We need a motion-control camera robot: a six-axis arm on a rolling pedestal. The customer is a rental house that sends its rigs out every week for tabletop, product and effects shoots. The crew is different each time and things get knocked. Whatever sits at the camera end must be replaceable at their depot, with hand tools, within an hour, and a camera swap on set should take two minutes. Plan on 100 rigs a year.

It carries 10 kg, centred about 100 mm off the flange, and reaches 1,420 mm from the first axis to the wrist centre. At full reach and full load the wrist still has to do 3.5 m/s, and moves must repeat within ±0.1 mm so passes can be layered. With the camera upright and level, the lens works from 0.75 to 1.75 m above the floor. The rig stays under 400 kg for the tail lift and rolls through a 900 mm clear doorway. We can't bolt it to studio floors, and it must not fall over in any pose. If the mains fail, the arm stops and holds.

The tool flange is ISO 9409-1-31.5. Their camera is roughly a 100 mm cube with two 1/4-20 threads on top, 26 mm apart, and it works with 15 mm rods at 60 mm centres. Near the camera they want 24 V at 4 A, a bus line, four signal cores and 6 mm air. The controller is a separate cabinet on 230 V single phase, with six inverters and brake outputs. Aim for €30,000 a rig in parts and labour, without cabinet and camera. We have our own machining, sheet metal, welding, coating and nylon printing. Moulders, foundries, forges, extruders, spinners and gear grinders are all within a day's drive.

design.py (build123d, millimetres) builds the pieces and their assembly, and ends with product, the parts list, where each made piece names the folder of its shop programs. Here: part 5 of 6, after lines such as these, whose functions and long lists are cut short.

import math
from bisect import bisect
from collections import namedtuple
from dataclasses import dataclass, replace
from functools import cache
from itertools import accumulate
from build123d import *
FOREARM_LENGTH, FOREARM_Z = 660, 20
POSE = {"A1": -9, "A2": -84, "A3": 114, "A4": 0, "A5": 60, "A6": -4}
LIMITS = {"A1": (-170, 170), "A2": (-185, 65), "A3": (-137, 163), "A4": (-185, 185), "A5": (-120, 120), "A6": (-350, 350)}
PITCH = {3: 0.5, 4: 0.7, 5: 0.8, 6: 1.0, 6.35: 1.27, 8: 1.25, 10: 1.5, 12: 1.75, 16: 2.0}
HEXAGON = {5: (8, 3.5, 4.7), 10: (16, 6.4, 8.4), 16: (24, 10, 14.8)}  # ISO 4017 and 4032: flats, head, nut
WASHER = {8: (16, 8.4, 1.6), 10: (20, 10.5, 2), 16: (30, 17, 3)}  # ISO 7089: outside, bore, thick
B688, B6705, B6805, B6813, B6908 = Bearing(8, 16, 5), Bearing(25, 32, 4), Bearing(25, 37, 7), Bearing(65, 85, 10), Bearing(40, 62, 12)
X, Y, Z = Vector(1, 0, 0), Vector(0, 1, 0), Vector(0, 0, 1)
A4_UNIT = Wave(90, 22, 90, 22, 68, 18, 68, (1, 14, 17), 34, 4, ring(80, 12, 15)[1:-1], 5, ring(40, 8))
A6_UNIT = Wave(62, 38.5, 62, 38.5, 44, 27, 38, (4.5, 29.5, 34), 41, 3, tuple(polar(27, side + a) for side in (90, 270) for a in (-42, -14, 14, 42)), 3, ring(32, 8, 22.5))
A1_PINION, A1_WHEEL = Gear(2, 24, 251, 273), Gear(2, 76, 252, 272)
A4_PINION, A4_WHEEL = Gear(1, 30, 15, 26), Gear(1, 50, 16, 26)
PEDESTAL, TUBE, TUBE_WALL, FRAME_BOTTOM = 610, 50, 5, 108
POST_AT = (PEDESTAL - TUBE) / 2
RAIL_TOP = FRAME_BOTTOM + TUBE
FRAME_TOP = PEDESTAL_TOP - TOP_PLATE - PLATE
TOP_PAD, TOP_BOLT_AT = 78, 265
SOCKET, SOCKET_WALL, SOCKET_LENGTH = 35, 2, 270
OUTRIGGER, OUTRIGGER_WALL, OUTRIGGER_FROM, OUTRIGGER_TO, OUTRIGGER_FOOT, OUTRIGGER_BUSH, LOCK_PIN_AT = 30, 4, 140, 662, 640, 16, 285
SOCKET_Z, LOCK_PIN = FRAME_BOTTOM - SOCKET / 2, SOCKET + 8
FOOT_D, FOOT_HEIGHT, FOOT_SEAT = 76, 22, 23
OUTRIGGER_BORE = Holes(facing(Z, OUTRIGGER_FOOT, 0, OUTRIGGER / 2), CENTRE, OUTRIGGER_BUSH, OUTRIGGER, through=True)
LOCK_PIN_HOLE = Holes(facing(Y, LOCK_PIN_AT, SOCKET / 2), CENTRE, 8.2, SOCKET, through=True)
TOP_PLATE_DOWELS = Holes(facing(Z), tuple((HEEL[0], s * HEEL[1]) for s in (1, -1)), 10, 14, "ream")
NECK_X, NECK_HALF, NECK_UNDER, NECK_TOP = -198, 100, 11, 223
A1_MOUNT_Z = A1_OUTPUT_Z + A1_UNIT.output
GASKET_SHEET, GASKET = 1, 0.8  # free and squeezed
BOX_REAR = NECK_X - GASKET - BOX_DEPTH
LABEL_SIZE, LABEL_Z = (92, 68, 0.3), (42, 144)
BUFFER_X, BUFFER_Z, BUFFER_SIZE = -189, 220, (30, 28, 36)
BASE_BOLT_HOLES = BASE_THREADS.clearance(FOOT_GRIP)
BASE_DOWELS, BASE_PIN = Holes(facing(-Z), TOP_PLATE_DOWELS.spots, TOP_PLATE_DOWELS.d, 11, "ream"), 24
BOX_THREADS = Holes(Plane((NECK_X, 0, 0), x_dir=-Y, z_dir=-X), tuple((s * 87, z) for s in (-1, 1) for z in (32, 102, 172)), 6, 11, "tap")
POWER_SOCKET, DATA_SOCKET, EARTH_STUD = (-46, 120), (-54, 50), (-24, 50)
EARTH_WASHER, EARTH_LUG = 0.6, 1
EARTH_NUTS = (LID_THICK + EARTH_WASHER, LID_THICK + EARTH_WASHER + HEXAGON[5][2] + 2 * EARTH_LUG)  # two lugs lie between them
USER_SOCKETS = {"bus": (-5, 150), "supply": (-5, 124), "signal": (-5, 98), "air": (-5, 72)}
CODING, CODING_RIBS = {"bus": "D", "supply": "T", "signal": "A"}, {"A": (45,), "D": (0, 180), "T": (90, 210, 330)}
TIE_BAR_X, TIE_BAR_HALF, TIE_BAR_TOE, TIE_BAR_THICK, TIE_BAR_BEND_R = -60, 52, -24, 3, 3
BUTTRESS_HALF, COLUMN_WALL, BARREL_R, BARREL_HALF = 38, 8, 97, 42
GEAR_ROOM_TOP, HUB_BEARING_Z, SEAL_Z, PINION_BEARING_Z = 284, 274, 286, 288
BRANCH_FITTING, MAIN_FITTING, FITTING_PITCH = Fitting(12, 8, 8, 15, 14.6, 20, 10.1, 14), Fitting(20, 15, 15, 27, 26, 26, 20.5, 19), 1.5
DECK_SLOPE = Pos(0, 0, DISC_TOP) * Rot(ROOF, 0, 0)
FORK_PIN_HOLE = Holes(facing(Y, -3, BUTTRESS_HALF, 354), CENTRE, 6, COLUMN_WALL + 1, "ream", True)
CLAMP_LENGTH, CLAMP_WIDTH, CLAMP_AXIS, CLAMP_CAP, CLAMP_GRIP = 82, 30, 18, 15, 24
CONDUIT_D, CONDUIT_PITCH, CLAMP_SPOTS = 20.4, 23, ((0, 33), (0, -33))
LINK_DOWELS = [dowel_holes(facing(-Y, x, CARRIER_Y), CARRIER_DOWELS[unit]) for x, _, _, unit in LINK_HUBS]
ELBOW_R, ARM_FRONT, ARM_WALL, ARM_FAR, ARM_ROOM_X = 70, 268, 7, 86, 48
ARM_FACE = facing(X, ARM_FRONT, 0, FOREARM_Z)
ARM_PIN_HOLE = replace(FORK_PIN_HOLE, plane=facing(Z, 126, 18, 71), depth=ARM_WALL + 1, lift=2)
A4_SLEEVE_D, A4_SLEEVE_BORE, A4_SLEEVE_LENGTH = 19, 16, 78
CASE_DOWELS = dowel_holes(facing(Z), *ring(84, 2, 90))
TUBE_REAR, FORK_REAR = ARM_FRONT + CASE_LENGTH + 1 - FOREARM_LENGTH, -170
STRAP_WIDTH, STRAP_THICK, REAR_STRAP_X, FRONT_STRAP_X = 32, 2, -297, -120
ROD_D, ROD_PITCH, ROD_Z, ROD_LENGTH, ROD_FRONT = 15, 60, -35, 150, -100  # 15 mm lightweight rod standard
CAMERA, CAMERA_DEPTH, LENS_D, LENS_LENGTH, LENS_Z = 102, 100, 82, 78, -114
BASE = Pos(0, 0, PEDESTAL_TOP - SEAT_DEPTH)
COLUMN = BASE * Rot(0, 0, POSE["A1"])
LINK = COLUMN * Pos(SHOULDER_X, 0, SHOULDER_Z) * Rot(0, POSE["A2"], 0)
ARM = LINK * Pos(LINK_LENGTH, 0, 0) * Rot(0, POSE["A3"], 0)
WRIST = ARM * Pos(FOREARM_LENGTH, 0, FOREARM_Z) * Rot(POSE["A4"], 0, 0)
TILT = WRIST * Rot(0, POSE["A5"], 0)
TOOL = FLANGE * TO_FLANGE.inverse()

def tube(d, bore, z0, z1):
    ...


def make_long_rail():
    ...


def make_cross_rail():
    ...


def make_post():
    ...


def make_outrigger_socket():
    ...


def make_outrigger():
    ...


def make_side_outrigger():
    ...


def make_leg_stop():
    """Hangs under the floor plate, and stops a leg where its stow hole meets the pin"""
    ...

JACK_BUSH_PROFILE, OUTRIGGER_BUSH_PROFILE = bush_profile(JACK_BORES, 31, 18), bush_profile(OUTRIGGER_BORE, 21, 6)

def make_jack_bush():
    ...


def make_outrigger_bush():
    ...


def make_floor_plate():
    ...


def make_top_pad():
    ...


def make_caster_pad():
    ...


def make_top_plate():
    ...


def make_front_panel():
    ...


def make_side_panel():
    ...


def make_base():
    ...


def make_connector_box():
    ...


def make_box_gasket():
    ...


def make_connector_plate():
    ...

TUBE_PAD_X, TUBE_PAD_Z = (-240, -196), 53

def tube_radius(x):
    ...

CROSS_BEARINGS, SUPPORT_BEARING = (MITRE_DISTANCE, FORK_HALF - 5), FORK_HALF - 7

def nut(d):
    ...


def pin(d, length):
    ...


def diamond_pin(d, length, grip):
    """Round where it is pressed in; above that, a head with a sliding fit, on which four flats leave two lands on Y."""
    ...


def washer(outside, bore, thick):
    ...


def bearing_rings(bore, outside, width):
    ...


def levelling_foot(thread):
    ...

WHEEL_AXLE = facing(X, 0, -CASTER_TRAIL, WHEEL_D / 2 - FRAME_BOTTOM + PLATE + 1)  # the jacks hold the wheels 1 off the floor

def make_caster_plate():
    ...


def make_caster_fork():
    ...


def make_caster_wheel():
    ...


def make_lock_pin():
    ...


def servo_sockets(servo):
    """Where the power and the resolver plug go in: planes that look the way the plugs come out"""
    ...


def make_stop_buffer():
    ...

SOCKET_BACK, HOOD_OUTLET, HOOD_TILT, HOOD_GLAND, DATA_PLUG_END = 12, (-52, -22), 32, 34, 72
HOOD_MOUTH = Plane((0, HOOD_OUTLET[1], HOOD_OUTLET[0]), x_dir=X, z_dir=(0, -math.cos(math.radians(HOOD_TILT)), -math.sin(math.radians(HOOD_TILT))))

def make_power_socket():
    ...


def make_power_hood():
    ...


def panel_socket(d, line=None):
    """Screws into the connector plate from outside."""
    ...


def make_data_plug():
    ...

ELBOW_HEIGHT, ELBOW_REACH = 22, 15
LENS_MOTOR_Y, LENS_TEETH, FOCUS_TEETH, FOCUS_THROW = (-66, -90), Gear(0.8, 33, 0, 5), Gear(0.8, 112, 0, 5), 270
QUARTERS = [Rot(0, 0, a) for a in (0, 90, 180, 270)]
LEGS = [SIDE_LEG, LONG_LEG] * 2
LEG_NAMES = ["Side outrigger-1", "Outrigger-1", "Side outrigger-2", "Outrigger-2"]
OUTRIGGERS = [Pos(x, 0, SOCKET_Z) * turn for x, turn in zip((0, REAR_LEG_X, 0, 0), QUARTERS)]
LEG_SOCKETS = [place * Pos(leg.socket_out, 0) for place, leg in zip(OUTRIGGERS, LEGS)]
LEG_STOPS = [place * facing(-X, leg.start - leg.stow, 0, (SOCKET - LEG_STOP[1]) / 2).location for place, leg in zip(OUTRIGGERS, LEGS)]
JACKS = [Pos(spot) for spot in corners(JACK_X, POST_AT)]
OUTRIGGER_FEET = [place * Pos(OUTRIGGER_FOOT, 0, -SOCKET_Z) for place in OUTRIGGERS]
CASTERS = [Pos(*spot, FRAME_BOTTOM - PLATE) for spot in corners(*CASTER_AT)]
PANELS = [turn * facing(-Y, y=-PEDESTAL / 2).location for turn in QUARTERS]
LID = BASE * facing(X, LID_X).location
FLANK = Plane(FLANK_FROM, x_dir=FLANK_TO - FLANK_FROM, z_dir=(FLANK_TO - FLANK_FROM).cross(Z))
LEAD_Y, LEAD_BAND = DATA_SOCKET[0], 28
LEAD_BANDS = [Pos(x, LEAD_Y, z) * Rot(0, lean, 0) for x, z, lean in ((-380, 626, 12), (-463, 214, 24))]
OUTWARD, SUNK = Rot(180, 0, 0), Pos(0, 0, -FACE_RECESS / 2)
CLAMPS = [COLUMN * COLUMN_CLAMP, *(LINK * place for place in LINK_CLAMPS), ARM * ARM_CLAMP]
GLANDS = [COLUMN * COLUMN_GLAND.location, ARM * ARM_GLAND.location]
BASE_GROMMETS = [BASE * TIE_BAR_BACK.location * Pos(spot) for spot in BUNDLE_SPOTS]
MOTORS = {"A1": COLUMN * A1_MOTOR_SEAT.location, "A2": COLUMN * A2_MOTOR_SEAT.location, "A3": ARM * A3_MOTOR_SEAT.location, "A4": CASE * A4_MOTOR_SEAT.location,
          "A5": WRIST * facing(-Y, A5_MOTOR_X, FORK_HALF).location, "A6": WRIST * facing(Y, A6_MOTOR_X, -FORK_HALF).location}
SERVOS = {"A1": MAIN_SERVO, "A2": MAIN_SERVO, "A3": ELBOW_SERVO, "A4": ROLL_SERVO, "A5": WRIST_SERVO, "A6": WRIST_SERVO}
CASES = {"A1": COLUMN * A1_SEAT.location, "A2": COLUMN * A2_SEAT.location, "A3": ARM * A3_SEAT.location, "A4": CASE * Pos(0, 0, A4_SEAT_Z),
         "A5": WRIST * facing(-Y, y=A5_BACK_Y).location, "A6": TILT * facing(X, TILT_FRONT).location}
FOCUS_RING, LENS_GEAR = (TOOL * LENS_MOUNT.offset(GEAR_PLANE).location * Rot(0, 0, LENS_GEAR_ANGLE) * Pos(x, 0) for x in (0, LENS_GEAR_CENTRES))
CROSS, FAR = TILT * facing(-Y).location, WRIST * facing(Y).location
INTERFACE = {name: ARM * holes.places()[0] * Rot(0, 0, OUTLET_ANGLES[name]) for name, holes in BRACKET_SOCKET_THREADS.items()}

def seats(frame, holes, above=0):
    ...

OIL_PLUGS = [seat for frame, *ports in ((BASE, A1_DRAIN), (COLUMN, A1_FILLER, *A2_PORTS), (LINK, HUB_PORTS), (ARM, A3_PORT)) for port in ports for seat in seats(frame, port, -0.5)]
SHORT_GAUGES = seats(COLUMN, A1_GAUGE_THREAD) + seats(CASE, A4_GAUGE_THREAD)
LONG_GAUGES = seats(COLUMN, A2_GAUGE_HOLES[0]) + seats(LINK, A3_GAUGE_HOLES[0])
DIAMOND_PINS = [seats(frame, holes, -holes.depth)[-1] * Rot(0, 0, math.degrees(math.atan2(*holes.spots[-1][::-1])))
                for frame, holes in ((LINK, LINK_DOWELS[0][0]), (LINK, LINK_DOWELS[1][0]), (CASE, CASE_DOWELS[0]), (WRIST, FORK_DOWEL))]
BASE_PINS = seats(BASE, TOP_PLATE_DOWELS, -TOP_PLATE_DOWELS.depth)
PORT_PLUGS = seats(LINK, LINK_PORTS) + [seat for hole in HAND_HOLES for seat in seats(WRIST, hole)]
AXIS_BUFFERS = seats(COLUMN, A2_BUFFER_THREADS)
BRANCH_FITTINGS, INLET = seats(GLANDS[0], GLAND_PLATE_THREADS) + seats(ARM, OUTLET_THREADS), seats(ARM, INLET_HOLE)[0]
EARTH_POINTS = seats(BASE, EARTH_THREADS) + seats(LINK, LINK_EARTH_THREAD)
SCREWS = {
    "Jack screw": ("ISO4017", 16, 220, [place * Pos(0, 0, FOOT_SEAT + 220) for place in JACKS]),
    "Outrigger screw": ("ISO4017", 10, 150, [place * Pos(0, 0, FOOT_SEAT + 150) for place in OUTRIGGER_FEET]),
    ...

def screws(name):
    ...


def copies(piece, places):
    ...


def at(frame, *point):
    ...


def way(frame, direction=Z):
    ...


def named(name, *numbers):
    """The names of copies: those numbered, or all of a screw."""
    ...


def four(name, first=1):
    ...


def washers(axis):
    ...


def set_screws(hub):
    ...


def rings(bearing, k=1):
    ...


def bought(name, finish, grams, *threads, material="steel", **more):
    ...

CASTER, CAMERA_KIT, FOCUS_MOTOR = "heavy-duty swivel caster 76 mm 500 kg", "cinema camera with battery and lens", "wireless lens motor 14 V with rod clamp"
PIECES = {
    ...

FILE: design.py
    "Focus ring": bought(CAMERA_KIT, "#26262a paint", 25, material="aluminium"),
    "Lens glass": bought(CAMERA_KIT, "clear", 6, material="glass"),
    "Lens motor": bought(FOCUS_MOTOR, "#2e2e36 paint", 210, material="aluminium"),
    "Lens gear": bought(FOCUS_MOTOR, "aluminium", 12, material="aluminium"),
}

# ================================================================ What moves as one
BODIES = {
    "frame": ["Base-1"],
    "column": ["Column-1", "Fork pin-1", "A1 reducer case-1", "A1 O-ring-1", "Hub bearing outer-1", "Shaft seal-1", "Main motor-1", "Main motor-2", "Cable cap-1", "Gland plate-1",
               *four("Branch fitting"), "A2 reducer case-1", "A2 O-ring-1", "Clamp saddle-1", "Clamp cap-1", "Short gauge-1", "Long gauge-1", *named("A1 case screw"),
               *named("Main motor screw"), *named("Cap screw"), *four("Gland screw"), *named("A2 case screw"), *named("Clamp screw", 1, 2),
               *named("Oil plug", 2, 3, 4), *named("Main motor O-ring", 1, 2), "Pinion bearing outer-1", *named("Axis buffer", 1, 2)],
    "link arm": ["Link arm-1", "A2 reducer carrier-1", "A3 reducer carrier-1", *named("Oil plug", 5, 6), *named("Hub O-ring", 1, 2), *named("Clamp saddle", 2, 3), *named("Clamp cap", 2, 3),
                 *four("Clamp screw", 3), *named("A2 carrier screw"), *named("A3 carrier screw"), *washers("A2"), *washers("A3"), *named("Diamond pin", 1, 2), *named("Port plug", 1, 2),
                 "Long gauge-2", "Earth screw-3", "Earth washer-3"],
    "arm": ["Arm housing-1", "A3 reducer case-1", "A3 O-ring-1", "A3 motor-1", "Interface bracket-1", "Supply socket-1", "Air outlet-1", "Clamp saddle-4", "Clamp cap-4",
            "Arm lid-1", "Fork pin-2", "A4 gear case-1", "Gauge holder-1", "Short gauge-2", "A4 motor-1", "A4 sleeve-1", "A4 circular spline-1",
            "Bus socket-1", "Interface socket-1", *four("Gland screw", 5), *named("Clamp screw", 7, 8), *named("Clamp nut", 1, 2), *named("A3 case screw"), *named("A3 motor screw"), *named("Bracket screw"),
            *named("Gear case screw"), *named("Gauge holder screw"), *named("A4 motor screw"), *named("A4 ring screw"), "Oil plug-7", "A3 motor O-ring-1",
            "Dowel-1", "Diamond pin-3", "Elbow buffer-1", *named("Elbow buffer screw"), "Main fitting-1", *named("Branch fitting", 5, 6), "A4 rear bearing outer-1"],
    "wrist": ["Forearm tube-1", "Tie pin-1", "A4 flexspline-1", "Wrist fork-1", "A5 circular spline-1", "Bearing carrier-1", "Support bearing outer-1", "A5 belt-1", "A6 belt-1", "Rear strap-1",
              "Front strap-1", *four("Access plug"), *named("Wrist motor", 1, 2), *named("Motor plate", 1, 2), *named("Wrist cover", 1, 2), *named("A4 output screw"),
              *named("Fork screw"), *named("Wrist motor screw"), *named("Tension screw"), *named("A5 ring screw"), *named("Carrier screw"), *named("Cover screw"),
              "A4 front bearing outer-1", "A4 seal-1", "Diamond pin-4", "A5 input bearing outer-1", "Wave spring-1", *named("Port plug", 3, 4), *named("Wrist bumper", 1, 2),
              *named("Cover gasket", 1, 2)],
    "tilt": ["Tilt housing-1", "A5 flexspline-1", "Trunnion-1", "Support bearing inner-1", "A6 circular spline-1", *named("Cross bearing outer", 1, 2), *named("A5 output screw"),
             *named("Trunnion screw"), *named("A6 ring screw"), "A5 input bearing outer-2"],
    "flange": ["Tool flange-1", "A6 flexspline-1", "Flange dowel-1", "Dovetail plate-1", "Camera bridge-1", "Camera body-1", "Lens-1", "Lens glass-1", "Cage side-1", "Cage floor-1",
               "Lens motor-1", "Thumb screw-1", *named("Bridge screw"), *named("Rod", 1, 2), *named("Camera screw", 1, 2), *named("Flange screw"), *named("Dovetail screw"),
               *named("Cage screw")],
    "focus ring": ["Focus ring-1"],
    "lens gear": ["Lens gear-1"],
    "A1 input": ["A1 reducer input-1", "A1 centre gear-1", "Hub bearing inner-1", *named("Centre gear screw")],
    "A1 rotor": ["Main rotor-1", "A1 pinion-1", "Pinion bearing inner-1", "A1 end washer-1", "A1 pinion screw-1"],
    "A2 rotor": ["Main rotor-2", "A2 input gear-1", "A2 input screw-1"],
    "A3 rotor": ["A3 rotor-1", "A3 input gear-1", "A3 input screw-1"],
    "A4 input": ["A4 wave generator-1", "A4 wheel-1", "A4 rear bearing inner-1", "A4 front bearing inner-1"],
    "A4 rotor": ["A4 rotor-1", "A4 pinion-1", "A4 end washer-1", "A4 pinion screw-1"],
    "A5 input": ["A5 wave generator-1", "Driven pulley-1", *set_screws(3), *named("A5 input bearing inner", 1, 2)],
    "A5 rotor": ["Wrist rotor-1", "Motor pulley-1", *set_screws(1)],
    "A6 input": ["A6 wave generator-1", "Mitre gear-2", *set_screws(6)],
    "A6 cross shaft": ["Cross shaft-1", "Mitre gear-1", "A6 driven pulley-1", "Pulley spacer-1", *named("Shaft key", 1, 2), *set_screws(4), *set_screws(5), *named("Cross bearing inner", 1, 2)],
    "A6 rotor": ["Wrist rotor-2", "A6 motor pulley-1", *set_screws(2)],
    **{f"{body} {k}": [f"{name}-{k}"] for k in range(1, 5) for body, name in (("swivel", "Caster fork"), ("wheel", "Caster wheel"), ("lock pin", "Lock pin"))},
    **{f"leg {k}": [name, f"Outrigger bush-{k}"] for k, name in enumerate(LEG_NAMES, 1)},
    **{f"{name.lower()} {k}": [f"{name} {part}-{k}" for part in ("screw", "nut", "foot")] for name in ("Jack", "Outrigger") for k in range(1, 5)},
}

# MAG fillet welds hold the pedestal's frame together
WELDS = [*((f"Long rail-{a}", f"Cross rail-{b}") for a in (1, 2) for b in (1, 2)),
         *(("Floor plate-1", f"{rail} rail-{k}") for rail in ("Long", "Cross") for k in (1, 2)),
         *((f"Post-{k}", f"Long rail-{rail}") for k, rail in enumerate((1, 2, 2, 1), 1)),
         *((f"Jack bush-{k}", f"Long rail-{rail}") for k, rail in enumerate((2, 2, 1, 1), 1)),
         *(pair for k in range(1, 5) for pair in ((f"Post-{k}", f"Cross rail-{k + 2}"), (f"Post-{k}", f"Cross rail-{k % 4 + 3}"), (f"Top pad-{k}", f"Post-{k}"),
                                                  (f"Caster pad-{k}", "Floor plate-1"), (f"Outrigger socket-{k}", "Floor plate-1"), (f"Leg stop-{k}", "Floor plate-1"))),
         *zip(four("Outrigger socket"), ("Cross rail-1", "Long rail-2", "Cross rail-2", "Long rail-1")), *zip(four("Outrigger bush"), LEG_NAMES)]
PRESSED = [("Base dowel-1", "Top plate-1"), ("Base diamond pin-1", "Top plate-1"), *((name, "Connector plate-1") for name in four("Standoff")),
           ("Shaft seal-1", "Column-1"), ("Hub bearing outer-1", "Column-1"),
           ("Hub bearing inner-1", "A1 centre gear-1"), ("Tie pin-1", "Forearm tube-1"), ("Fork pin-1", "Column-1"), ("Fork pin-2", "Arm housing-1"),
           *zip(four("Diamond pin"), ("A2 reducer carrier-1", "A3 reducer carrier-1", "Arm housing-1", "Forearm tube-1")), ("Dowel-1", "Arm housing-1"), ("Notch pin-1", "Base-1"),
           ("Pinion bearing inner-1", "A1 pinion-1"), ("A4 rear bearing inner-1", "A4 wave generator-1"), ("A4 wheel-1", "A4 wave generator-1"), ("A4 sleeve-1", "A4 gear case-1"),
           ("Support bearing inner-1", "Trunnion-1"), ("A4 seal-1", "Forearm tube-1"), ("Flange dowel-1", "Tool flange-1"),
           *((f"Cross bearing {part}-{k}", holder) for part, holder in (("inner", "Cross shaft-1"), ("outer", "Trunnion-1")) for k in (1, 2))]
# The straps close by hook and loop, the split grommets sit in their grooves, and the A4 sleeve is pressed with retaining compound
JOINS = [*([*pair, "weld"] for pair in WELDS), *([*pair, "press"] for pair in PRESSED),
         *([name, "Tie bar-1", "snap"] for name in named("Base grommet", 1, 2)),
         *([f"Warning label-{k}", "Base-1", "glue"] for k in (1, 2)), ["Rear strap-1", "Forearm tube-1", "tie"], ["Front strap-1", "Wrist cover-1", "tie"],
         *([name, "Wrist fork-1", "snap"] for name in (*four("Access plug"), *named("Port plug", 3, 4), *named("Wrist bumper", 1, 2))),
         *([name, "Link arm-1", "snap"] for name in named("Port plug", 1, 2)), ["Lens motor-1", "Rod-2", "clamp"]]


def hinge(name, on, moves, frame, point=(0, 0, 0), axis=Z):
    travel = {"range": [limit - POSE[name] for limit in LIMITS[name]]} if name in LIMITS else {}
    return {"name": name, "type": "hinge", "on": on, "moves": moves, "at": at(frame, *point), "axis": way(frame, axis), **travel}


JACK_LIFT, OUTRIGGER_LIFT = FRAME_BOTTOM - FOOT_SEAT - 17, SOCKET_Z - OUTRIGGER / 2 - FOOT_SEAT - 11


def leg_joints(k, place, leg):
    """An outrigger slides only once its pin is drawn: out of its socket, or in until it meets its stop."""
    pin_joint = hinge(f"lock pin {k}", "frame", f"lock pin {k}", place, (LOCK_PIN_AT, 0, 0), Y)
    leg_joint = hinge(f"leg {k}", "frame", f"leg {k}", place, (LOCK_PIN_AT, 0, 0), X)
    return (pin_joint | {"type": "slide", "range": [0, LOCK_PIN - SOCKET_WALL], "comes_out": True, "holds_by": [f"Lock pin-{k}", f"Outrigger socket-{k}"]},
            leg_joint | {"type": "slide", "range": [-leg.stow, PEDESTAL / 2 + leg.socket_out - leg.start + 5], "comes_out": True,
                         "after": {f"lock pin {k}": LOCK_PIN - SOCKET_WALL}, "holds_by": [f"Lock pin-{k}", LEG_NAMES[k - 1]]})


def jack(name, k, on, place, d, lift):
    """A levelling screw, kept set by its lock nut."""
    body = f"{name.lower()} {k}"
    return {**hinge(body, on, body, place, (0, 0, FRAME_BOTTOM)), "type": "screw", "pitch": PITCH[d], "range": [0, 360 * lift / PITCH[d]],
            "holds_by": [f"{name} nut-{k}", f"{name} bush-{k}"]}


JOINTS = [
    hinge("A1", "frame", "column", BASE, (0, 0, A1_MOUNT_Z)),
    hinge("A2", "column", "link arm", LINK, (0, -BARREL_HALF, 0), Y),
    hinge("A3", "link arm", "arm", ARM, (0, -BARREL_HALF, 0), Y),
    hinge("A4", "arm", "wrist", CASES["A4"], (0, 0, A4_UNIT.ring / 2)),
    hinge("A5", "wrist", "tilt", WRIST, axis=Y),
    hinge("A6", "tilt", "flange", CASES["A6"], (0, 0, A6_UNIT.ring / 2)),
    *(hinge(f"{axis} rotor", on, f"{axis} rotor", MOTORS[axis]) for axis, on in zip(MOTORS, ("column", "column", "arm", "arm", "wrist", "wrist"))),
    hinge("A1 input", "column", "A1 input", BASE, (0, 0, HUB_BEARING_Z)),
    *(hinge(f"{axis} input", on, f"{axis} input", CASES[axis], (0, 0, 6)) for axis, on in (("A4", "arm"), ("A5", "wrist"), ("A6", "tilt"))),
    hinge("A6 cross shaft", "tilt", "A6 cross shaft", CROSS, (0, 0, CROSS_BEARINGS[1]), -Z),
    hinge("focus", "flange", "focus ring", FOCUS_RING, (0, 0, FOCUS_TEETH.end / 2)) | {"range": [-FOCUS_THROW / 2, FOCUS_THROW / 2]},
    hinge("lens gear", "flange", "lens gear", LENS_GEAR, (0, 0, LENS_TEETH.end / 2)),
    *(hinge(f"swivel {k}", "frame", f"swivel {k}", place, (0, 0, -9)) for k, place in enumerate(CASTERS, 1)),
    *(hinge(f"wheel {k}", f"swivel {k}", f"wheel {k}", place * WHEEL_AXLE.location) for k, place in enumerate(CASTERS, 1)),
    *(joint for k, (place, leg) in enumerate(zip(LEG_SOCKETS, LEGS), 1) for joint in leg_joints(k, place, leg)),
    *(jack("Jack", k, "frame", place, 16, JACK_LIFT) for k, place in enumerate(JACKS, 1)),
    *(jack("Outrigger", k, f"leg {k}", place, 10, OUTRIGGER_LIFT) for k, place in enumerate(OUTRIGGER_FEET, 1)),
]

COUPLES = [
    {"follows": "A1 input", "drive": "A1", "ratio": -36.75, "between": ["A1 reducer input-1", "A1 reducer carrier-1"], "unit": True},
    {"follows": "A1 rotor", "drive": "A1 input", "ratio": -A1_WHEEL.teeth / A1_PINION.teeth, "between": ["A1 pinion-1", "A1 centre gear-1"]},
    {"follows": "A2 rotor", "drive": "A2", "ratio": 121, "between": ["A2 input gear-1", "A2 reducer carrier-1"], "unit": True},
    {"follows": "A3 rotor", "drive": "A3", "ratio": -323 / 3, "between": ["A3 input gear-1", "A3 reducer carrier-1"], "unit": True},
    {"follows": "A4 input", "drive": "A4", "ratio": -50, "between": ["A4 wave generator-1", "A4 flexspline-1"], "unit": True},
    {"follows": "A4 rotor", "drive": "A4 input", "ratio": A4_WHEEL.teeth / A4_PINION.teeth, "between": ["A4 pinion-1", "A4 wheel-1"]},
    {"follows": "A5 input", "drive": "A5", "ratio": 100, "between": ["A5 wave generator-1", "A5 flexspline-1"], "unit": True},
    {"follows": "A5 rotor", "drive": "A5 input", "between": ["Motor pulley-1", "Driven pulley-1"], "belt": "A5 belt-1"},
    {"follows": "A6 input", "drive": "A6", "ratio": -50, "between": ["A6 wave generator-1", "A6 flexspline-1"], "unit": True},
    {"follows": "A6 cross shaft", "drive": "A6 input", "ratio": 1, "between": ["Mitre gear-1", "Mitre gear-2"]},
    # The cross shaft rides on the tilt housing, so this motor also turns 1.2 degrees for each degree of A5
    {"follows": "A6 rotor", "drive": "A6 cross shaft", "between": ["A6 motor pulley-1", "A6 driven pulley-1"], "belt": "A6 belt-1"},
    # The lens motor is a radio unit with its own control, not a drive of the robot
    {"follows": "lens gear", "drive": "focus", "ratio": -FOCUS_TEETH.teeth / LENS_TEETH.teeth, "between": ["Lens gear-1", "Focus ring-1"]},
]

# Pin holes are reamed in the set-up that cuts their seat, and are held to a close position
DOWELLED = {"Top plate": [TOP_PLATE_DOWELS], "Base": [BASE_DOWELS], "Link arm": [over for _, over in LINK_DOWELS],
            "Arm housing": [CASE_DOWELS[0].moved(ARM_FACE.location)], "A4 gear case": [CASE_DOWELS[1]]}
TOLERANCES = {name: {"features": [{"at": at(place, 0, 0, 0), "size": "H7", "position": 0.06} for holes in groups for place in holes.places(-holes.depth / 2)]}
              for name, groups in DOWELLED.items()}

# Rated torque is the motor's, times the ratio, times 0.8 (cycloidal) or 0.65 (strain wave), or the reducer's rating if that is less.
# The rig works with all four outriggers out and down. Its 360 kg then restore 1,550 N m about the nearest tipping line, 439 out.
# The controller keeps the tipping moment under 1,000 N m, and the stop button brakes on the path within that limit before the brakes fall.
# If the mains fail, all brakes fall together and pass about 80 J to the stand, which takes 170 J to overturn: a foot may lift, and settles again.
DRIVES = [
    {"joint": "A1", "by": ["Main motor-1", "Main rotor-1"], "rated": 600, "peak": 1000, "speed": 220, "brake": True},
    {"joint": "A2", "by": ["Main motor-2", "Main rotor-2"], "rated": 600, "peak": 1400, "speed": 210, "brake": True},
    {"joint": "A3", "by": ["A3 motor-1", "A3 rotor-1"], "rated": 245, "peak": 500, "speed": 270, "brake": True},
    {"joint": "A4", "by": ["A4 motor-1", "A4 rotor-1"], "rated": 33, "peak": 60, "speed": 381, "brake": True},
    {"joint": "A5", "by": ["Wrist motor-1", "Wrist rotor-1"], "rated": 29, "peak": 56, "speed": 311, "brake": True},
    {"joint": "A6", "by": ["Wrist motor-2", "Wrist rotor-2"], "rated": 18, "peak": 35, "speed": 492, "brake": True, "with": "A5"},
]

SHOW = [{"move": {"A1": -65, "A2": 38, "A3": -38, "A4": 0, "A5": 0, "A6": -120, "focus": 40}, "seconds": 1.5},
        {"move": {"A1": 70, "A2": 20, "A3": -70, "A4": 0, "A5": 50, "A6": 40}, "seconds": 2},
        {"move": {"A1": 15, "A2": 45, "A3": -30, "A4": 60, "A5": -75, "A6": -60}, "seconds": 1.5},
        {"move": {"A1": 0, "A2": 0, "A3": 0, "A4": 0, "A5": 0, "A6": 0, "focus": 0}, "seconds": 1.5}]


# ================================================================ Order of assembly
def put(names, direction=Z, frame=Location(), travel=60):
    return {"put": [names] if isinstance(names, str) else names, "from": way(frame, direction), "travel": travel}


def fasten(name, *numbers, beyond=10):
    """Screws that go in along their own axis."""
    _, _, length, places = SCREWS[name]
    return put(named(name, *numbers), Z, places[numbers[0] - 1 if numbers else 0], length + beyond)


def lock_hub(hub):
    return fasten("Set screw", 2 * hub - 1), fasten("Set screw", 2 * hub)


def group(name, first, *steps):
    return {"group": name, "steps": [{"put": [first] if isinstance(first, str) else first}, *steps]}


def aside(name, first, steps):
    """A large group, after the smaller ones that go into it."""
    return [*(step for step in steps if "group" in step), group(name, first, *(step for step in steps if "group" not in step))]


def inserts(name, places, *numbers, travel=30):
    """Pieces that each go in along the axis of their own place."""
    return [put(f"{name}-{k}", Z, places[k - 1], travel) for k in numbers]


def wave_unit(axis, *bearings):
    return [*(f"{axis} {part}-1" for part in ("circular spline", "flexspline", "wave generator")), *bearings]


def lead(frame, *moves):
    return [[a - b for a, b in zip(at(frame, *move), at(frame, 0, 0, 0))] for move in moves]


PAIRS = (((1, 2), 1), ((3, 4), -1))  # of four copies, those on each side
PEDESTAL_STEPS = [
    group("weldment", "Floor plate-1", put("Long rail-1", -Y), put("Long rail-2", Y), put("Cross rail-1", X), put("Cross rail-2", -X), put(four("Jack bush")),
          put(four("Caster pad"), -Z), put(four("Outrigger socket"), -Z), put(four("Leg stop"), -Z), put(four("Post")),
          put(named("Cross rail", 3, 5)), put(named("Cross rail", 4, 6)), put(four("Top pad"))),
    {"put": ["@weldment"]},
    *(put([f"Caster {part}-{k}" for part in ("plate", "fork", "wheel")], -Z) for k in range(1, 5)), fasten("Caster screw", beyond=90),
    put(four("Jack nut")), fasten("Jack screw"), put(four("Jack foot"), -Z),
    *(step for k, place in enumerate(OUTRIGGERS, 1)
      for step in (group(f"outrigger {k}", LEG_NAMES[k - 1], put(f"Outrigger bush-{k}")), put(f"@outrigger {k}", X, place, 200), put(f"Lock pin-{k}", Y, place))),
    put(four("Outrigger nut")), fasten("Outrigger screw"), put(four("Outrigger foot"), -Z),
    put("Top plate-1"), fasten("Top plate screw"), put(["Base dowel-1", "Base diamond pin-1"]),
    *(step for panel, name, numbers in zip(PANELS, ("Front panel-1", "Side panel-1", "Front panel-2", "Side panel-2"), (range(1, 9), range(9, 15), range(15, 23), range(23, 29)))
      for step in ({"put": [name], "path": lead(panel, (0, 0, 4), (0, 150, 0), (0, 0, 500))}, fasten("Panel screw", *numbers))),
]
BASE_STEPS = [
    group("A1 reducer", ["A1 reducer carrier-1", "A1 reducer case-1", "A1 reducer input-1"], put("A1 O-ring-1"), put("A1 centre gear-1"), fasten("Centre gear screw"),
          put(rings("Hub bearing"))),
    group("base", "Base-1", put("Notch pin-1")),
    group("turntable", "Column-1", put("Fork pin-1", Y, COLUMN, 180), put("Shaft seal-1", -Z, travel=80), put("@A1 reducer", -Z, travel=80), fasten("A1 case screw"),
          put("Deck O-ring-1", -Z), put("@base", -Z, travel=120), fasten("A1 carrier screw"), put("Sleeve O-ring-1", -Z, travel=170),
          put("A1 sleeve-1", -Z, travel=320), fasten("Sleeve screw"), put("Tie bar-1", -Z, travel=170), fasten("Tie bar screw")),
    put("Stop buffer-1"), fasten("Buffer screw"),
    group("A1 pinion", "A1 pinion-1", put(rings("Pinion bearing"), travel=110)),
    group("A1 drive", ["Main motor-1", "Main rotor-1"], put("@A1 pinion", -Z), put("A1 end washer-1", -Z, travel=100), fasten("A1 pinion screw")),
    put("Main motor O-ring-1"), put("@A1 drive", travel=320), fasten("Main motor screw", 1, 2, 3, 4),
]
SHOULDER_STEPS = [
    group("A2 reducer", ["A2 reducer case-1", "A2 reducer carrier-1"], put("A2 O-ring-1", Y, COLUMN), *inserts("Diamond pin", DIAMOND_PINS, 1)),
    put("@A2 reducer", -Y, COLUMN), fasten("A2 case screw"), *inserts("Axis buffer", AXIS_BUFFERS, 1, 2), *inserts("Long gauge", LONG_GAUGES, 1, travel=60),
    group("A2 drive", ["Main motor-2", "Main rotor-2"], put("A2 input gear-1", -Y, COLUMN), fasten("A2 input screw")),
    put("Main motor O-ring-2", Y, COLUMN), put("@A2 drive", Y, COLUMN, 130), fasten("Main motor screw", 5, 6, 7, 8),
    group("link", "Link arm-1", *inserts("Port plug", PORT_PLUGS, 1, 2), *inserts("Long gauge", LONG_GAUGES, 2, travel=60)),
    put("Hub O-ring-1", -Y, LINK), put("@link", -Y, LINK), put(washers("A2"), -Y, LINK), fasten("A2 carrier screw"),
    group("A3 reducer", ["A3 reducer case-1", "A3 reducer carrier-1"], put("A3 O-ring-1", Y, ARM), *inserts("Diamond pin", DIAMOND_PINS, 2)),
    group("elbow", "Arm housing-1", put(["Dowel-1", "Diamond pin-3"], X, ARM, 30), put("@A3 reducer", -Y, ARM), fasten("A3 case screw"),
          put("Elbow buffer-1", -Y, ARM), fasten("Elbow buffer screw"), put("Fork pin-2", Z, ARM), *inserts("Branch fitting", BRANCH_FITTINGS, 5, 6)),
    put("Hub O-ring-2", Y, LINK), put("@elbow", Y, ARM), put(washers("A3"), -Y, LINK), fasten("A3 carrier screw"),
    group("A3 drive", ["A3 motor-1", "A3 rotor-1"], put("A3 input gear-1", -Y, ARM), fasten("A3 input screw")),
    put("A3 motor O-ring-1", Y, ARM), put("@A3 drive", Y, ARM, 130), fasten("A3 motor screw"),
    *inserts("Oil plug", OIL_PLUGS, *range(1, len(OIL_PLUGS) + 1), travel=15),
]
# The looms are drawn in and gripped at the tie bar while the base is open below and behind. Their loops let the connector plate be plugged, and serviced, outside its box.
WIRING_STEPS = [
    group("interface", "Interface bracket-1", put(["Bus socket-1", "Interface socket-1", "Supply socket-1", "Air outlet-1"], -Y, ARM)),
    put("@interface", -Y, ARM, 100), fasten("Bracket screw"), put("Main fitting-1", -Y, ARM, 100),
    group("gland", "Gland plate-1", *inserts("Branch fitting", BRANCH_FITTINGS, 1, 2, 3, 4)), put("@gland", Z, GLANDS[0]), fasten("Gland screw", 1, 2, 3, 4),
    put(named("Earth washer", 1, 2), -X, travel=150), put("Earth washer-3", -Y, LINK),
    *inserts("Clamp saddle", CLAMPS, 1, 2, 3, 4),
    {"put": named("Base grommet", 1, 2), "path": [[30, 0, 0], [0, 0, -90]]}, fasten("Earth screw", 1, 2), fasten("Earth screw", 3),
    group("connectors", "Connector plate-1", put(four("Standoff"), -X), put("Power socket-1", -X), fasten("Socket screw"),
          put("Data socket-1", -X), put(["Bus inlet-1", "Supply inlet-1", "User socket-1", "Air inlet-1"], -X), fasten("Earth stud"), put("Earth washer-4", X),
          put("Earth nut-1", X), put("Earth nut-2", X), put("Resolver board-1", X), fasten("Board screw")),
    put("Box gasket-1", -X), put("Connector box-1", -X), put("Box gasket-2", -X), put("@connectors", -X), fasten("Box screw"),
    put("Earth washer-5", -X), fasten("Bond screw"),
]
FOREARM_STEPS = [
    group("A4 drive", ["A4 motor-1", "A4 rotor-1"], put("A4 pinion-1", X, ARM), put("A4 end washer-1", X, ARM), fasten("A4 pinion screw"),
          put("A4 gear case-1", X, ARM), fasten("A4 motor screw"), put("A4 sleeve-1", X, ARM)),
    put("@A4 drive", X, ARM, 130), fasten("Gear case screw"),
    # The wave generator comes apart from its unit: wheel and bearing go on while it stands on the press table
    group("A4 input", "A4 wave generator-1", put("A4 wheel-1", -X, ARM), put(rings("A4 rear bearing"), -X, ARM)),
    group("A4 reducer", ["A4 circular spline-1", "A4 flexspline-1", *rings("A4 front bearing")], put("@A4 input", -X, ARM)),
    put("@A4 reducer", X, ARM, 80), fasten("A4 ring screw"),
    group("forearm", "Forearm tube-1", put("A4 seal-1", -X, WRIST), *inserts("Diamond pin", DIAMOND_PINS, 4)),
    put("@forearm", X, WRIST), fasten("A4 output screw"), put("Tie pin-1", Z, WRIST, 120),
    put("Gauge holder-1", Z, ARM), fasten("Gauge holder screw"),
]
# The wrist is built and run on the bench, and goes on as one unit
WRIST_STEPS = [
    *aside("wrist", "Wrist fork-1", [
        put(named("Wrist bumper", 1, 2), X, WRIST, 120),
        put("Tilt housing-1", X, TILT, 100), put(wave_unit("A5", *rings("A5 input bearing"), *rings("A5 input bearing", 2)), Y, WRIST), fasten("A5 ring screw"), fasten("A5 output screw"),
        group("cross shaft", "Trunnion-1", put(rings("Cross bearing"), Y, TILT), put("Cross shaft-1", -Y, TILT),
              put(rings("Cross bearing", 2), -Y, TILT), put("Pulley spacer-1", -Y, TILT), put(named("Shaft key", 1, 2), X, TILT), put("Mitre gear-1", Y, TILT), *lock_hub(5)),
        put("@cross shaft", -Y, TILT), fasten("Trunnion screw"),
        put(rings("Support bearing"), -Y, TILT), put("Wave spring-1", -Y, TILT), put("Bearing carrier-1", -Y, TILT), fasten("Carrier screw"),
        group("A6 reducer", wave_unit("A6"), put("Mitre gear-2", -X, TILT), *lock_hub(6)), put("@A6 reducer", X, TILT), fasten("A6 ring screw"),
        put("Tool flange-1", X, TILT), fasten("Flange screw"), put("Flange dowel-1", X, TILT),
        *(step for k, axis, side, driver, driven in ((1, "A5", 1, "Motor pulley-1", "Driven pulley-1"), (2, "A6", -1, "A6 motor pulley-1", "A6 driven pulley-1")) for step in (
            group(f"{axis} drive", [f"Wrist motor-{k}", f"Wrist rotor-{k}"], put(f"Motor plate-{k}", side * Y, WRIST), fasten("Wrist motor screw", *range(4 * k - 3, 4 * k + 1)),
                  put(driver, side * Y, WRIST), *lock_hub(k)),
            {"put": [f"@{axis} drive"], "path": lead(WRIST, (0, 2 * side, 0), (0, 0, -4 * side), (0, 125 * side, 0))}, fasten("Tension screw", 2 * k - 1, 2 * k),
            put(driven, side * Y, WRIST), *lock_hub(k + 2))),
        # With its motor slid in, an endless belt has 4 of slack: it is hung between the motor pulley's flanges and pushed sideways onto the flangeless driven pulley.
        # The motor is then drawn back and its two screws are tightened.
        {"put": ["A5 belt-1", "A6 belt-1"], "in_place": "wound"}]),
    put("@wrist", X, WRIST),
    *({"put": named(name, *pair), "path": lead(WRIST, (travel, 0, 0), (0, 0, 40 * side))} for name, travel in (("Fork screw", 124), ("Access plug", 12)) for pair, side in PAIRS),
    *inserts("Port plug", PORT_PLUGS, 3, 4),
]
CLAMPING_STEPS = [
    put("Arm lid-1", Z, GLANDS[1]), fasten("Gland screw", 5, 6, 7, 8),
    {"put": ["Cable cap-1"], "path": lead(COLUMN * DECK_SLOPE, (0, 0, 22), (0, -160, 0))}, fasten("Cap screw", beyond=260),
    *inserts("Clamp cap", CLAMPS, 1, 2, 3, 4), fasten("Clamp screw", 1, 2), fasten("Clamp screw", 3, 4, 5, 6),
    fasten("Clamp screw", 7, 8), put(named("Clamp nut", 1, 2), -Z, CLAMPS[3], 15),
]
CLOSING_STEPS = [
    *(step for k, side in ((1, Y), (2, -Y))
      for step in (put(f"Cover gasket-{k}", side, WRIST), put(f"Wrist cover-{k}", side, WRIST), fasten("Cover screw", *range(6 * k - 5, 6 * k + 1)))),
    {"put": ["Rear strap-1", "Front strap-1"], "in_place": "tied"}, *inserts("Short gauge", SHORT_GAUGES, 1, 2, travel=20), put(named("Warning label", 1, 2), -Y),
]
# The arm is built on a stand that leaves its base open, and is hoisted onto the pedestal in a three-leg sling, whose eyebolts are then taken out
RIGGING_STEPS = [
    put("@arm"), *({"put": named(name, *row), "path": [[0, 0, 50], [0, 300 * side, 0]]} for name in ("Base washer", "Base bolt") for row, side in (((1, 2, 3), 1), ((4, 5, 6), -1))),
    put(["Power hood-1", "Data plug-1"], -X),
    put("Dovetail plate-1", -Z, TOOL), fasten("Dovetail screw"),
    group("camera", ["Camera body-1", "Lens-1", "Lens glass-1", "Focus ring-1"], put("Camera bridge-1", Z, TOOL), put(named("Camera screw", 1, 2), Z, TOOL),
          put("Cage side-1", -X, TOOL), fasten("Cage screw", 1, 2, 3, 4), put("Cage floor-1", -Z, TOOL), fasten("Cage screw", 5, 6, 7, 8),
          put(named("Rod", 1, 2), -Y, TOOL, 120), put("Thumb screw-1", -X, TOOL, 30), fasten("Bridge screw", 1),
          put(["Lens motor-1", "Lens gear-1"], -Y, TOOL, 80) | {"turn": {"at": at(TOOL, ROD_PITCH / 2, 0, ROD_Z), "axis": way(TOOL, Y), "angle": -10}}),
    put("@camera", -Y, TOOL, 120), fasten("Bridge screw", 2),
]
ARM_STEPS = BASE_STEPS + SHOULDER_STEPS + WIRING_STEPS + FOREARM_STEPS + WRIST_STEPS + CLAMPING_STEPS + CLOSING_STEPS
ORDER = PEDESTAL_STEPS + aside("arm", "@turntable", ARM_STEPS) + RIGGING_STEPS


# ================================================================ Wiring
# The controller stands in a cabinet of its own and is left out. Its stop button brakes the six axes, then cuts their inverters and lets the brakes fall.
# Mains fuses and the inverters' overload protection and output filters are in that cabinet; the motors' temperature sensors are left unwired
# Earth goes from the power connector to the stud of the connector plate, on to the tie bar, and from there to the link arm and to each motor and its casting.
# Each motor's phases are twisted together. The screens of the resolver and data cables are earthed through the resolver board's posts.
# Rails, all from that cabinet:
#   230 V three-phase from one inverter an axis, through the power connector: A1 and A2 9 A (27 A peak), A3 5 A (15 A), A4 1.6 A (5 A), A5 and A6 1.3 A (4 A)
#   24 V from one brake output an axis, through the power connector: A1 and A2 0.9 A, A3 0.6 A, A4 to A6 0.3 A
#   24 V, 0.5 A fused, through the data connector to the resolver board, which makes 5 V for the six resolvers (0.05 A each) and their amplifiers, and 3.3 V for its logic
#   For the camera, from the connector plate to the interface bracket: 24 V fused at 4 A, four signal cores, a bus line and air
# The camera and its lens motor run on the camera's 14 V battery.
DATA_NETS = ["+24V", "GND", "BUS_A", "BUS_B", "SHIELD"]
CORE_COLOURS = ("white", "brown", "green", "yellow", "grey", "pink")
Lead = namedtuple("Lead", "phase earth amps brake_amps power_plug resolver_plug pins")  # neither plug of a motor fits the other's socket
# On the round 5+PE servo plugs, place 3 is the earth contact, which mates first and is bonded to the shell
Pins = namedtuple("Pins", "phases brake brake_0v earth")
ROUND_PINS, MICRO_FIT_PINS = Pins((1, 2, 6), 4, 5, 3), Pins((1, 2, 3), 5, 6, 4)
MAIN_LEAD, ELBOW_LEAD = Lead("AWG16", "AWG16", 9, 0.9, "M23 6", "M23 9", ROUND_PINS), Lead("AWG18", "AWG18", 5, 0.6, "M17 6", "M17 9", ROUND_PINS)
WRIST_LEAD = Lead("AWG24", "0.75 mm2", 1.3, 0.3, "Micro-Fit 2x3", "Micro-Fit 2x5", MICRO_FIT_PINS)
LEADS = {1: MAIN_LEAD, 2: MAIN_LEAD, 3: ELBOW_LEAD, 4: WRIST_LEAD._replace(amps=1.6), 5: WRIST_LEAD, 6: WRIST_LEAD}
# Each winding of a resolver has a screened pair of its own. Through A1 and A4 pairs and single cores lie loose and greased, so that each twists by itself:
# the thickest, 2.3 across, bears 780 degrees a metre, and gets 630 at most on the axis of A1 and 500 on that of A4.
WINDINGS, PAIR_D = ("COS", "SIN", "EXC"), 2.3
USER_LINES = {"bus": ("green 4x0.14 screened robot cable, twisted star quad", 4.8, 0.1), "signal": ("grey 4x0.14 robot cable", 4.2, 0.5), "supply": ("grey 4x0.5 robot cable", 5.2, 4)}
# The quad's pairs lie on pins 1, 3 and 2, 4 of the D-coded sockets, and its screen ends on their shells, which the plate and the bracket earth
USER_NETS = {name: [*(f"{name.upper()}{pin}" for pin in range(1, 5)), *["SHIELD"] * (name == "bus")] for name in USER_LINES}


def resolver_nets(axis):
    return [*(f"{winding}{axis}_{pole}" for winding in WINDINGS for pole in "PN"), *["SHIELD"] * len(WINDINGS)]


def end(on, by, frame, point=(0, 0, 0), out=Z, **more):
    return {"on": on, "by": by, "at": at(frame, *point), "out": way(frame, out), **more}


def hold(frame, point, along, **by):
    return {"at": at(frame, *point), "along": way(frame, along), **by}


def via(frame, *points):
    return [at(frame, *point) for point in points]


def covered(cover, *stations):
    return {"via": list(stations), "cover": cover}


def grommet_hold(k):
    return hold(BASE_GROMMETS[k - 1], (0, 0, TIE_BAR_THICK / 2), Z, by=f"Base grommet-{k}")


def fitting_hold(name, size, place):
    return hold(place, (0, 0, size.length - size.socket / 2), Z, by=name)


def clamp_holds(side):
    return {f"clamp {k}": hold(place, (0, side * CONDUIT_PITCH / 2 * (-1 if k == 1 else 1), CLAMP_AXIS), X, by=f"Clamp saddle-{k}") for k, place in enumerate(CLAMPS, 1)}


def conduit_runs(side, lengths):
    """In a bow past A2, along the link and over the elbow. Side 1 is the rear conduit, -1 the front one."""
    off = side * CONDUIT_PITCH / 2
    shoulder = via(COLUMN, (118 - off, -184, 316), (152 - off, -248, 364), (155 - off, -240, 456), (153 - off, -196, 530))
    elbow = via(LINK, (570, -188, 3 + off)) + via(ARM, (30 - 0.8 * off, -232, 8 + 0.6 * off), (84 - 0.5 * off, -262, 40 + off), (148, -246, 48 + off), (192, -192, 39 + off))
    return [covered("conduit 15", f"clamp {k}", length, *points, f"clamp {k + 1}") for k, (length, points) in enumerate(zip(lengths, (shoulder, [], elbow)), 1)]


def motor_ends(axis):
    stator = ("Main motor-1", "Main motor-2", "A3 motor-1", "A4 motor-1", "Wrist motor-1", "Wrist motor-2")[axis - 1]
    frames = [MOTORS[f"A{axis}"] * socket.location for socket in servo_sockets(SERVOS[f"A{axis}"])]
    late = {"after": "Fork screw-1"} if axis > 4 else {}
    return {f"{kind}{axis}": end(stator, plug, frame, row=way(frame, Y if axis > 4 else X), fitted_in_place=True, **late)
            for kind, plug, frame in zip(("motor", "resolver"), (LEADS[axis].power_plug, LEADS[axis].resolver_plug), frames)}

def motor_wires(axis):
    size, earth, amps, brake, _, _, pins = LEADS[axis]
    cores = [*((f"{phase}{axis}", pin, f"{size} PTFE 600 V {colour}", amps) for phase, pin, colour in zip("UVW", pins.phases, ("brown", "black", "grey"))),
             (f"BRAKE{axis}", pins.brake, "AWG24 PTFE 600 V red", brake), (f"BRAKE{axis}_0V", pins.brake_0v, "AWG24 PTFE 600 V blue", brake)]
    return [*([net, f"power.{5 * axis - 5 + k}", f"motor{axis}.{pin}", wire, load] for k, (net, pin, wire, load) in enumerate(cores, 1)),
            ["PE", "earth splice.1", f"motor{axis}.{pins.earth}", f"{earth} PTFE 600 V green-yellow"]]


def cable(kind, d, start, finish, pins, amps):
    return {"kind": kind, "d": d, "from": start, "to": finish,
            "cores": [[net, str(pin), str(pin), *(("screen", 0) if net == "SHIELD" else (CORE_COLOURS[pin - 1], amps))] for pin, net in pins]}


def resolver_pairs(axis):
    cores = list(enumerate(resolver_nets(axis), 1))
    return [cable("2x0.08 screened PTFE robot cable, twisted pair", PAIR_D, f"board{axis}", f"resolver{axis}", [*cores[2 * k:2 * k + 2], cores[2 * len(WINDINGS) + k]], 0.05)
            for k in range(len(WINDINGS))]


def base_loop(side):
    """Round the inside of the base and up the axis, so that A1 twists 0.6 m of loose bundle."""
    return via(BASE, *((x, side * y, z) for x, y, z in ((10, 106, 50), (82, 88, 40), (106, 42, 32), (62, 14, 34), (14, 12, 84))))


# The leads in the order of their fittings. Their crimped contacts are threaded through and then pushed into the plugs, whose back shells grip the conduits' other ends.
BRANCHES = [f"{kind}{axis}" for axis in (1, 2, 3) for kind in ("motor", "resolver")]
MOTOR_HARNESS = {
    "name": "Motors", "after": "Clamp saddle-4",
    "ends": {"power": end("Power hood-1", "heavy-duty 37", LID, (*POWER_SOCKET, SOCKET_BACK), drawn="Power socket-1", amps=16, fitted_in_place=True),
             "earth": end("Earth stud-1", "ring M5", LID, (*EARTH_STUD, EARTH_NUTS[0] + HEXAGON[5][2]), Y, row=way(LID), after="Earth nut-1"),
             "earth splice": {"by": "splice", **hold(BASE, (TIE_BAR_X - 14, 66, 116), Y)},
             "earth bar": end("Earth screw-2", "ring M5", EARTH_POINTS[1], (0, 0, EARTH_WASHER), X, row=way(EARTH_POINTS[1])),
             "link earth": end("Earth screw-3", "ring M5", EARTH_POINTS[2], (0, 0, EARTH_WASHER), -X, row=way(EARTH_POINTS[2])),
             **{f"board{axis}": {"board": "Resolver board-1", "ref": f"J{axis}", "keyed": "numbered sleeves", "after": "Board screw-1"} for axis in LEADS},
             **{name: plug for axis in LEADS for name, plug in motor_ends(axis).items()}},
    "holds": {"base": grommet_hold(1), "column fork": hold(COLUMN, (FORK_PIN_HOLE.plane.origin.X + 11.4, 4, FORK_PIN_HOLE.plane.origin.Z), (0.1, -0.28, 1), tie="Fork pin-1"), **clamp_holds(1),
              **{f"{name} fitting": fitting_hold(f"Branch fitting-{k}", BRANCH_FITTING, place) for k, (name, place) in enumerate(zip(BRANCHES, BRANCH_FITTINGS), 1)},
              "arm inlet": fitting_hold("Main fitting-1", MAIN_FITTING, INLET), "arm fork": hold(ARM, (ARM_PIN_HOLE.plane.origin.X, 8.2, 48), (1, 0, -0.35), tie="Fork pin-2"),
              "wrist tie": hold(WRIST, (TUBE_PAD_X[1], 8.8, 0), X, tie="Tie pin-1")},
    "runs": [covered("spiral", "power", 270, "base"), ["power", 80, "earth"], ["base", 115, "earth splice"], ["earth splice", 38, "earth bar"],
             *([f"board{axis}", 245, *via(BASE, (-165, -12, 60 + 12 * axis), (-130, 8, 34 + 8 * axis), (-108, 66, 50)), "base"] for axis in LEADS),
             ["base", 640, *base_loop(1), *via(BASE, (-4, 8, 160), (-2, 10, 290)), "column fork"],
             covered("braid", "column fork", 210, *via(COLUMN, (17, -4, 388), (41, -14, 388), (50, -18, 355), (46, -40, 324)), "clamp 1"),
             ["column fork", 110, *via(COLUMN, (19, 6, 392), (33, 14, 384)), "motor1 fitting"],
             *(["column fork", length, f"{name} fitting"] for name, length in zip(BRANCHES[1:], (75, 85, 90))),
             covered("conduit 7", "motor1 fitting", 245, *via(COLUMN, (-10, 100, 366), (-95, 96, 400)), "motor1"),
             covered("conduit 7", "resolver1 fitting", 175, *via(COLUMN, (-20, 94, 392), (-68, 86, 425)), "resolver1"),
             covered("conduit 7", "motor2 fitting", 127, "motor2"), covered("conduit 7", "resolver2 fitting", 106, "resolver2"),
             *conduit_runs(1, (475, 330, 455)), covered("sleeve", "clamp 2", 120, "link earth"),
             covered("conduit 15", "clamp 4", 33, "arm inlet"), covered("braid", "arm inlet", 145, *via(ARM, (200, -22, 43), (165, -3, 39)), "arm fork"),
             ["arm fork", 160, *via(ARM, (96, -11, 40), (84, -13, 0)), "motor3 fitting"], ["arm fork", 155, *via(ARM, (96, 24, 40), (86, 26, 0)), "resolver3 fitting"],
             covered("conduit 7", "motor3 fitting", 205, *via(ARM, (55, 8, -104), (-5, 50, -84)), "motor3"),
             covered("conduit 7", "resolver3 fitting", 155, *via(ARM, (62, 36, -100), (24, 68, -76)), "resolver3"),
             ["arm fork", 100, *via(ARM, (100, 36, 44)), "motor4"], ["arm fork", 110, *via(ARM, (100, 36, 34)), "resolver4"],
             ["arm fork", 468, *via(ARM, (94, 6, 53), (78, 2, 37), (96, 0, FOREARM_Z), (ARM_FRONT, 0, FOREARM_Z), (ARM_FRONT + A4_SLEEVE_LENGTH, 0, FOREARM_Z)), "wrist tie"],
             *(["wrist tie", length, *via(WRIST, (FORK_REAR + 4, y * z, 18 * z)), f"{kind}{axis}"]
               for axis, z, length in ((5, 1, 118), (6, -1, 74)) for kind, y in (("motor", 5), ("resolver", -5)))],
    "wires": [*(wire for axis in LEADS for wire in motor_wires(axis)), ["PE", "power.37", "earth.1", "2.5 mm2 green-yellow"],
              ["PE", "earth bar.1", "earth splice.1", "2.5 mm2 green-yellow"], ["PE", "earth splice.1", "link earth.1", "1.5 mm2 PTFE 600 V green-yellow"]],
    "cables": [pair for axis in LEADS for pair in resolver_pairs(axis)],
}
# The angled sockets come with their leads and are screwed in first; the bare ends are drawn through to the base and soldered to the cups of its sockets
USER_ENDS = {"bus": ("Bus inlet-1", "Bus socket-1"), "supply": ("Supply inlet-1", "Supply socket-1"), "signal": ("User socket-1", "Interface socket-1"),
             "air": ("Air inlet-1", "Air outlet-1")}
USER_KEYS = {name: {"keyed": f"M12 {CODING[name]}-coding"} if name in CODING else {} for name in USER_ENDS}
USER_TURNS = {"bus": ((203, -58, -6), (190, -42, -38), (160, -42, -54)), "signal": ((206, -61, -6), (198, -50, -36)), "supply": ((216, -58, -8),), "air": ((232, -66, 6), (258, -54, -28))}
USER_HARNESS = {
    "name": "Camera lines", "after": "Clamp saddle-4",
    "ends": {f"{name} {side}": place for name, (inlet, outlet) in USER_ENDS.items() for first, last in [("fitting", "fitting") if name == "air" else ("solder", "lead")]
             for side, place in (("in", end(inlet, first, LID, (*USER_SOCKETS[name], SOCKET_BACK), after=inlet, row=way(LID, X), pitch=2.4, fitted_in_place=True, **USER_KEYS[name])),
                                 ("out", end(outlet, last, INTERFACE[name], (ELBOW_REACH, 0, ELBOW_HEIGHT), X)))},
    "holds": {"base": grommet_hold(2), **clamp_holds(-1)},
    "runs": [*([f"{name} in", length, "base"] for name, length in zip(USER_ENDS, (260, 260, 245, 260))),
             covered("spiral", "base", 700, *base_loop(-1), *via(COLUMN, (10, -8, 160), (13, 2, 265), (19, -7, 314), (42, -37, 326)), "clamp 1"), *conduit_runs(-1, (485, 330, 442)),
             *(["clamp 4", length, *via(ARM, *USER_TURNS[name]), f"{name} out"] for name, length in zip(USER_ENDS, (165, 118, 132, 140)))],
    "cables": [*(cable(kind, d, f"{name} in", f"{name} out", enumerate(USER_NETS[name], 1), amps) for name, (kind, d, amps) in USER_LINES.items()),
               {"kind": "blue PU hose 6x4", "d": 6, "from": "air in", "to": "air out"}],
}
EARTH_STRAP = {
    "name": "Base earth", "after": "Clamp saddle-4",
    "ends": {"stud": end("Earth stud-1", "ring M5", LID, (*EARTH_STUD, EARTH_NUTS[1] - EARTH_LUG), X, row=way(LID), after="Earth nut-1"),
             "base": end("Earth screw-1", "ring M5", EARTH_POINTS[0], (0, 0, EARTH_WASHER), -Y, row=way(EARTH_POINTS[0]))},
    "runs": [["stud", 300, "base"]],
    "wires": [["PE", "stud.1", "base.1", "2.5 mm2 green-yellow"]],
}
DATA_HARNESS = {
    "name": "Data", "after": "Board screw-1",
    "ends": {"socket": end("Data socket-1", "mould", LID, (*DATA_SOCKET, SOCKET_BACK)), "board": {"board": "Resolver board-1", "ref": "J7"}},
    "runs": [["socket", 120, "board"]],
    "cables": [cable("4x0.14 screened cable, twisted pairs", 4, "socket", "board", enumerate(DATA_NETS, 1), 0.5)],
}
CONNECTING_CABLES = {
    "name": "Connecting cables",
    "ends": {"power": end("Power socket-1", "heavy-duty 37", LID * Pos(POWER_SOCKET) * HOOD_MOUTH.location, (0, 0, HOOD_GLAND), drawn="Power hood-1", amps=16),
             "data": end("Data socket-1", "M17 8", LID, (*DATA_SOCKET, -DATA_PLUG_END), -Z, drawn="Data plug-1"),
             "controller": {"by": "open", "at": [-860, LEAD_Y, 11], "out": [1, 0, 0]}},
    "holds": {f"{edge} {k}": hold(place, (0, 0, z), Z) for k, place in enumerate(LEAD_BANDS, 1) for edge, z in (("top", LEAD_BAND / 2), ("bottom", -LEAD_BAND / 2))},
    "runs": [["power", 218, "top 1"], ["data", 224, "top 1"], *(covered("red tape", f"top {k}", LEAD_BAND, f"bottom {k}") for k in (1, 2)),
             ["bottom 1", 394, [-422, LEAD_Y, 370], "top 2"], ["bottom 2", 468, [-530, LEAD_Y, 112], [-615, LEAD_Y, 48], [-725, LEAD_Y, 16], "controller"]],
    "cables": [{"kind": "ready-made motor cable", "d": 13, "from": "power", "to": "controller"}, {"kind": "ready-made data cable", "d": 7, "from": "data", "to": "controller"}],
}
LENS_LEAD = {
    "name": "Lens motor lead",
    "ends": {"camera": end("Camera body-1", "mould", TOOL, (CAMERA / 2, -36, -104), X), "motor": end("Lens motor-1", "mould", TOOL, (91.3, -71, -74), (1, 0, -0.6))},
    "runs": [["camera", 225, *via(TOOL, (102, -42, -120), (128, -48, -152), (152, -56, -163), (155, -66, -142), (133, -71, -108)), "motor"]],
    "cables": [{"kind": "ready-made lens motor cable", "d": 3.5, "from": "camera", "to": "motor", "amps": 1}],
}
HARNESSES = [MOTOR_HARNESS, USER_HARNESS, EARTH_STRAP, DATA_HARNESS, CONNECTING_CABLES, LENS_LEAD]

# A loose cord hangs under the forearm between the two straps
STRAP_CORD = {"d": 3, "finish": "black rubber", "through": [["wrist", at(WRIST, x, 0, -tube_radius(x) - sag), way(WRIST, (1, 0, rise))]
                                                            for x, sag, rise in ((REAR_STRAP_X + STRAP_WIDTH / 2, 1.6, 0), (-240, 2, -0.2), (-210, 17, 0), (-178, 2, 0.3),
                                                                                 (FRONT_STRAP_X - STRAP_WIDTH / 2, 0.5, 0))]}

if __name__ == "__main__":
    hub_bearing, pinion_bearing, a4_bearing, support_bearing, small_bearing = (bearing_rings(*size) for size in (B6813, B6908, B6705, B6805, B688))
    upper_rail, lower_rail = (Pos(0, -POST_AT, z - TUBE / 2) for z in (FRAME_TOP, RAIL_TOP))
    assembly = Compound(children=[
        *copies(make_long_rail(), [turn * lower_rail for turn in QUARTERS[::2]]),  # Long rail
        *copies(make_cross_rail(), [turn * lower_rail for turn in QUARTERS[1::2]] + [turn * upper_rail for turn in QUARTERS]),  # Cross rail
        *copies(make_post(), [turn * Pos(POST_AT, -POST_AT) for turn in QUARTERS]),  # Post
        Pos(0, 0, FRAME_BOTTOM) * make_floor_plate(),  # Floor plate-1
        *copies(make_top_pad(), [turn * Pos(TOP_BOLT_AT, -TOP_BOLT_AT, FRAME_TOP) for turn in QUARTERS]),  # Top pad
        *copies(make_caster_pad(), CASTERS),  # Caster pad
        *copies(make_outrigger_socket(), LEG_SOCKETS),  # Outrigger socket
        *copies(make_leg_stop(), LEG_STOPS),  # Leg stop
        *copies(make_jack_bush(), [place * Pos(0, 0, RAIL_TOP) for place in JACKS]),  # Jack bush
        *copies(nut(16), [place * Pos(0, 0, RAIL_TOP + JACK_BUSH_PROFILE[-1][1]) for place in JACKS]),  # Jack nut
        *screws("Jack screw"),  # Jack screw
        *copies(levelling_foot(16), JACKS),  # Jack foot
        *copies(make_outrigger(), OUTRIGGERS[1::2]),  # Outrigger
        *copies(make_side_outrigger(), OUTRIGGERS[::2]),  # Side outrigger
        *copies(make_outrigger_bush(), [place * OUTRIGGER_BORE.plane.location for place in OUTRIGGERS]),  # Outrigger bush
        *copies(nut(10), [place * OUTRIGGER_BORE.places(OUTRIGGER_BUSH_PROFILE[-1][1])[0] for place in OUTRIGGERS]),  # Outrigger nut
        *screws("Outrigger screw"),  # Outrigger screw
        *copies(levelling_foot(10), OUTRIGGER_FEET),  # Outrigger foot
        *copies(make_lock_pin(), [place * LOCK_PIN_HOLE.plane.location for place in LEG_SOCKETS]),  # Lock pin
        *copies(make_caster_plate(), CASTERS),  # Caster plate
        *copies(make_caster_fork(), CASTERS),  # Caster fork
        *copies(make_caster_wheel(), [place * WHEEL_AXLE.location for place in CASTERS]),  # Caster wheel
        *screws("Caster screw"),  # Caster screw
        BASE * make_top_plate(),  # Top plate-1
        *screws("Top plate screw"),  # Top plate screw
        *copies(make_front_panel(), PANELS[::2]),  # Front panel
        *copies(make_side_panel(), PANELS[1::2]),  # Side panel
        *screws("Panel screw"),  # Panel screw

        BASE * make_base(),  # Base-1
        BASE_PINS[0] * pin(BASE_DOWELS.d, BASE_PIN),  # Base dowel-1
        BASE_PINS[1] * Rot(0, 0, 90) * diamond_pin(BASE_DOWELS.d, BASE_PIN, TOP_PLATE_DOWELS.depth),  # Base diamond pin-1
        *copies(washer(*WASHER[16]), seats(BASE, BASE_BOLT_HOLES)),  # Base washer
        *screws("Base bolt"),  # Base bolt
        *copies(Solid.make_box(*LABEL_SIZE), [BASE * FLANK.location * Pos(0, z) for z in LABEL_Z]),  # Warning label
        BASE * Pos(BUFFER_X, 0, BUFFER_Z) * make_stop_buffer(),  # Stop buffer-1
        *screws("Buffer screw"),  # Buffer screw
        *copies(make_box_gasket(), [BASE * BOX_THREADS.plane.offset(x + (GASKET - GASKET_SHEET) / 2).location for x in (0, NECK_X - BOX_REAR)]),  # Box gasket
        BASE * make_connector_box(),  # Connector box-1
        LID * make_connector_plate(),  # Connector plate-1
        *screws("Box screw"),  # Box screw
        LID * Pos(POWER_SOCKET) * make_power_socket(),  # Power socket-1
        LID * Pos(POWER_SOCKET) * make_power_hood(),  # Power hood-1
        *screws("Socket screw"),  # Socket screw
        LID * Pos(DATA_SOCKET) * OUTWARD * panel_socket(20),  # Data socket-1
        LID * Pos(DATA_SOCKET) * OUTWARD * make_data_plug(),  # Data plug-1
        LID * Pos(USER_SOCKETS["bus"]) * OUTWARD * panel_socket(12, "bus"),  # Bus inlet-1
        LID * Pos(USER_SOCKETS["supply"]) * OUTWARD * panel_socket(12, "supply"),  # Supply inlet-1
        LID * Pos(USER_SOCKETS["signal"]) * OUTWARD * panel_socket(12, "signal"),  # User socket-1
        LID * Pos(USER_SOCKETS["air"]) * OUTWARD * (panel_socket(12) - tube(4, 0, -20, 20)),  # Air inlet-1
        *screws("Earth stud"),  # Earth stud
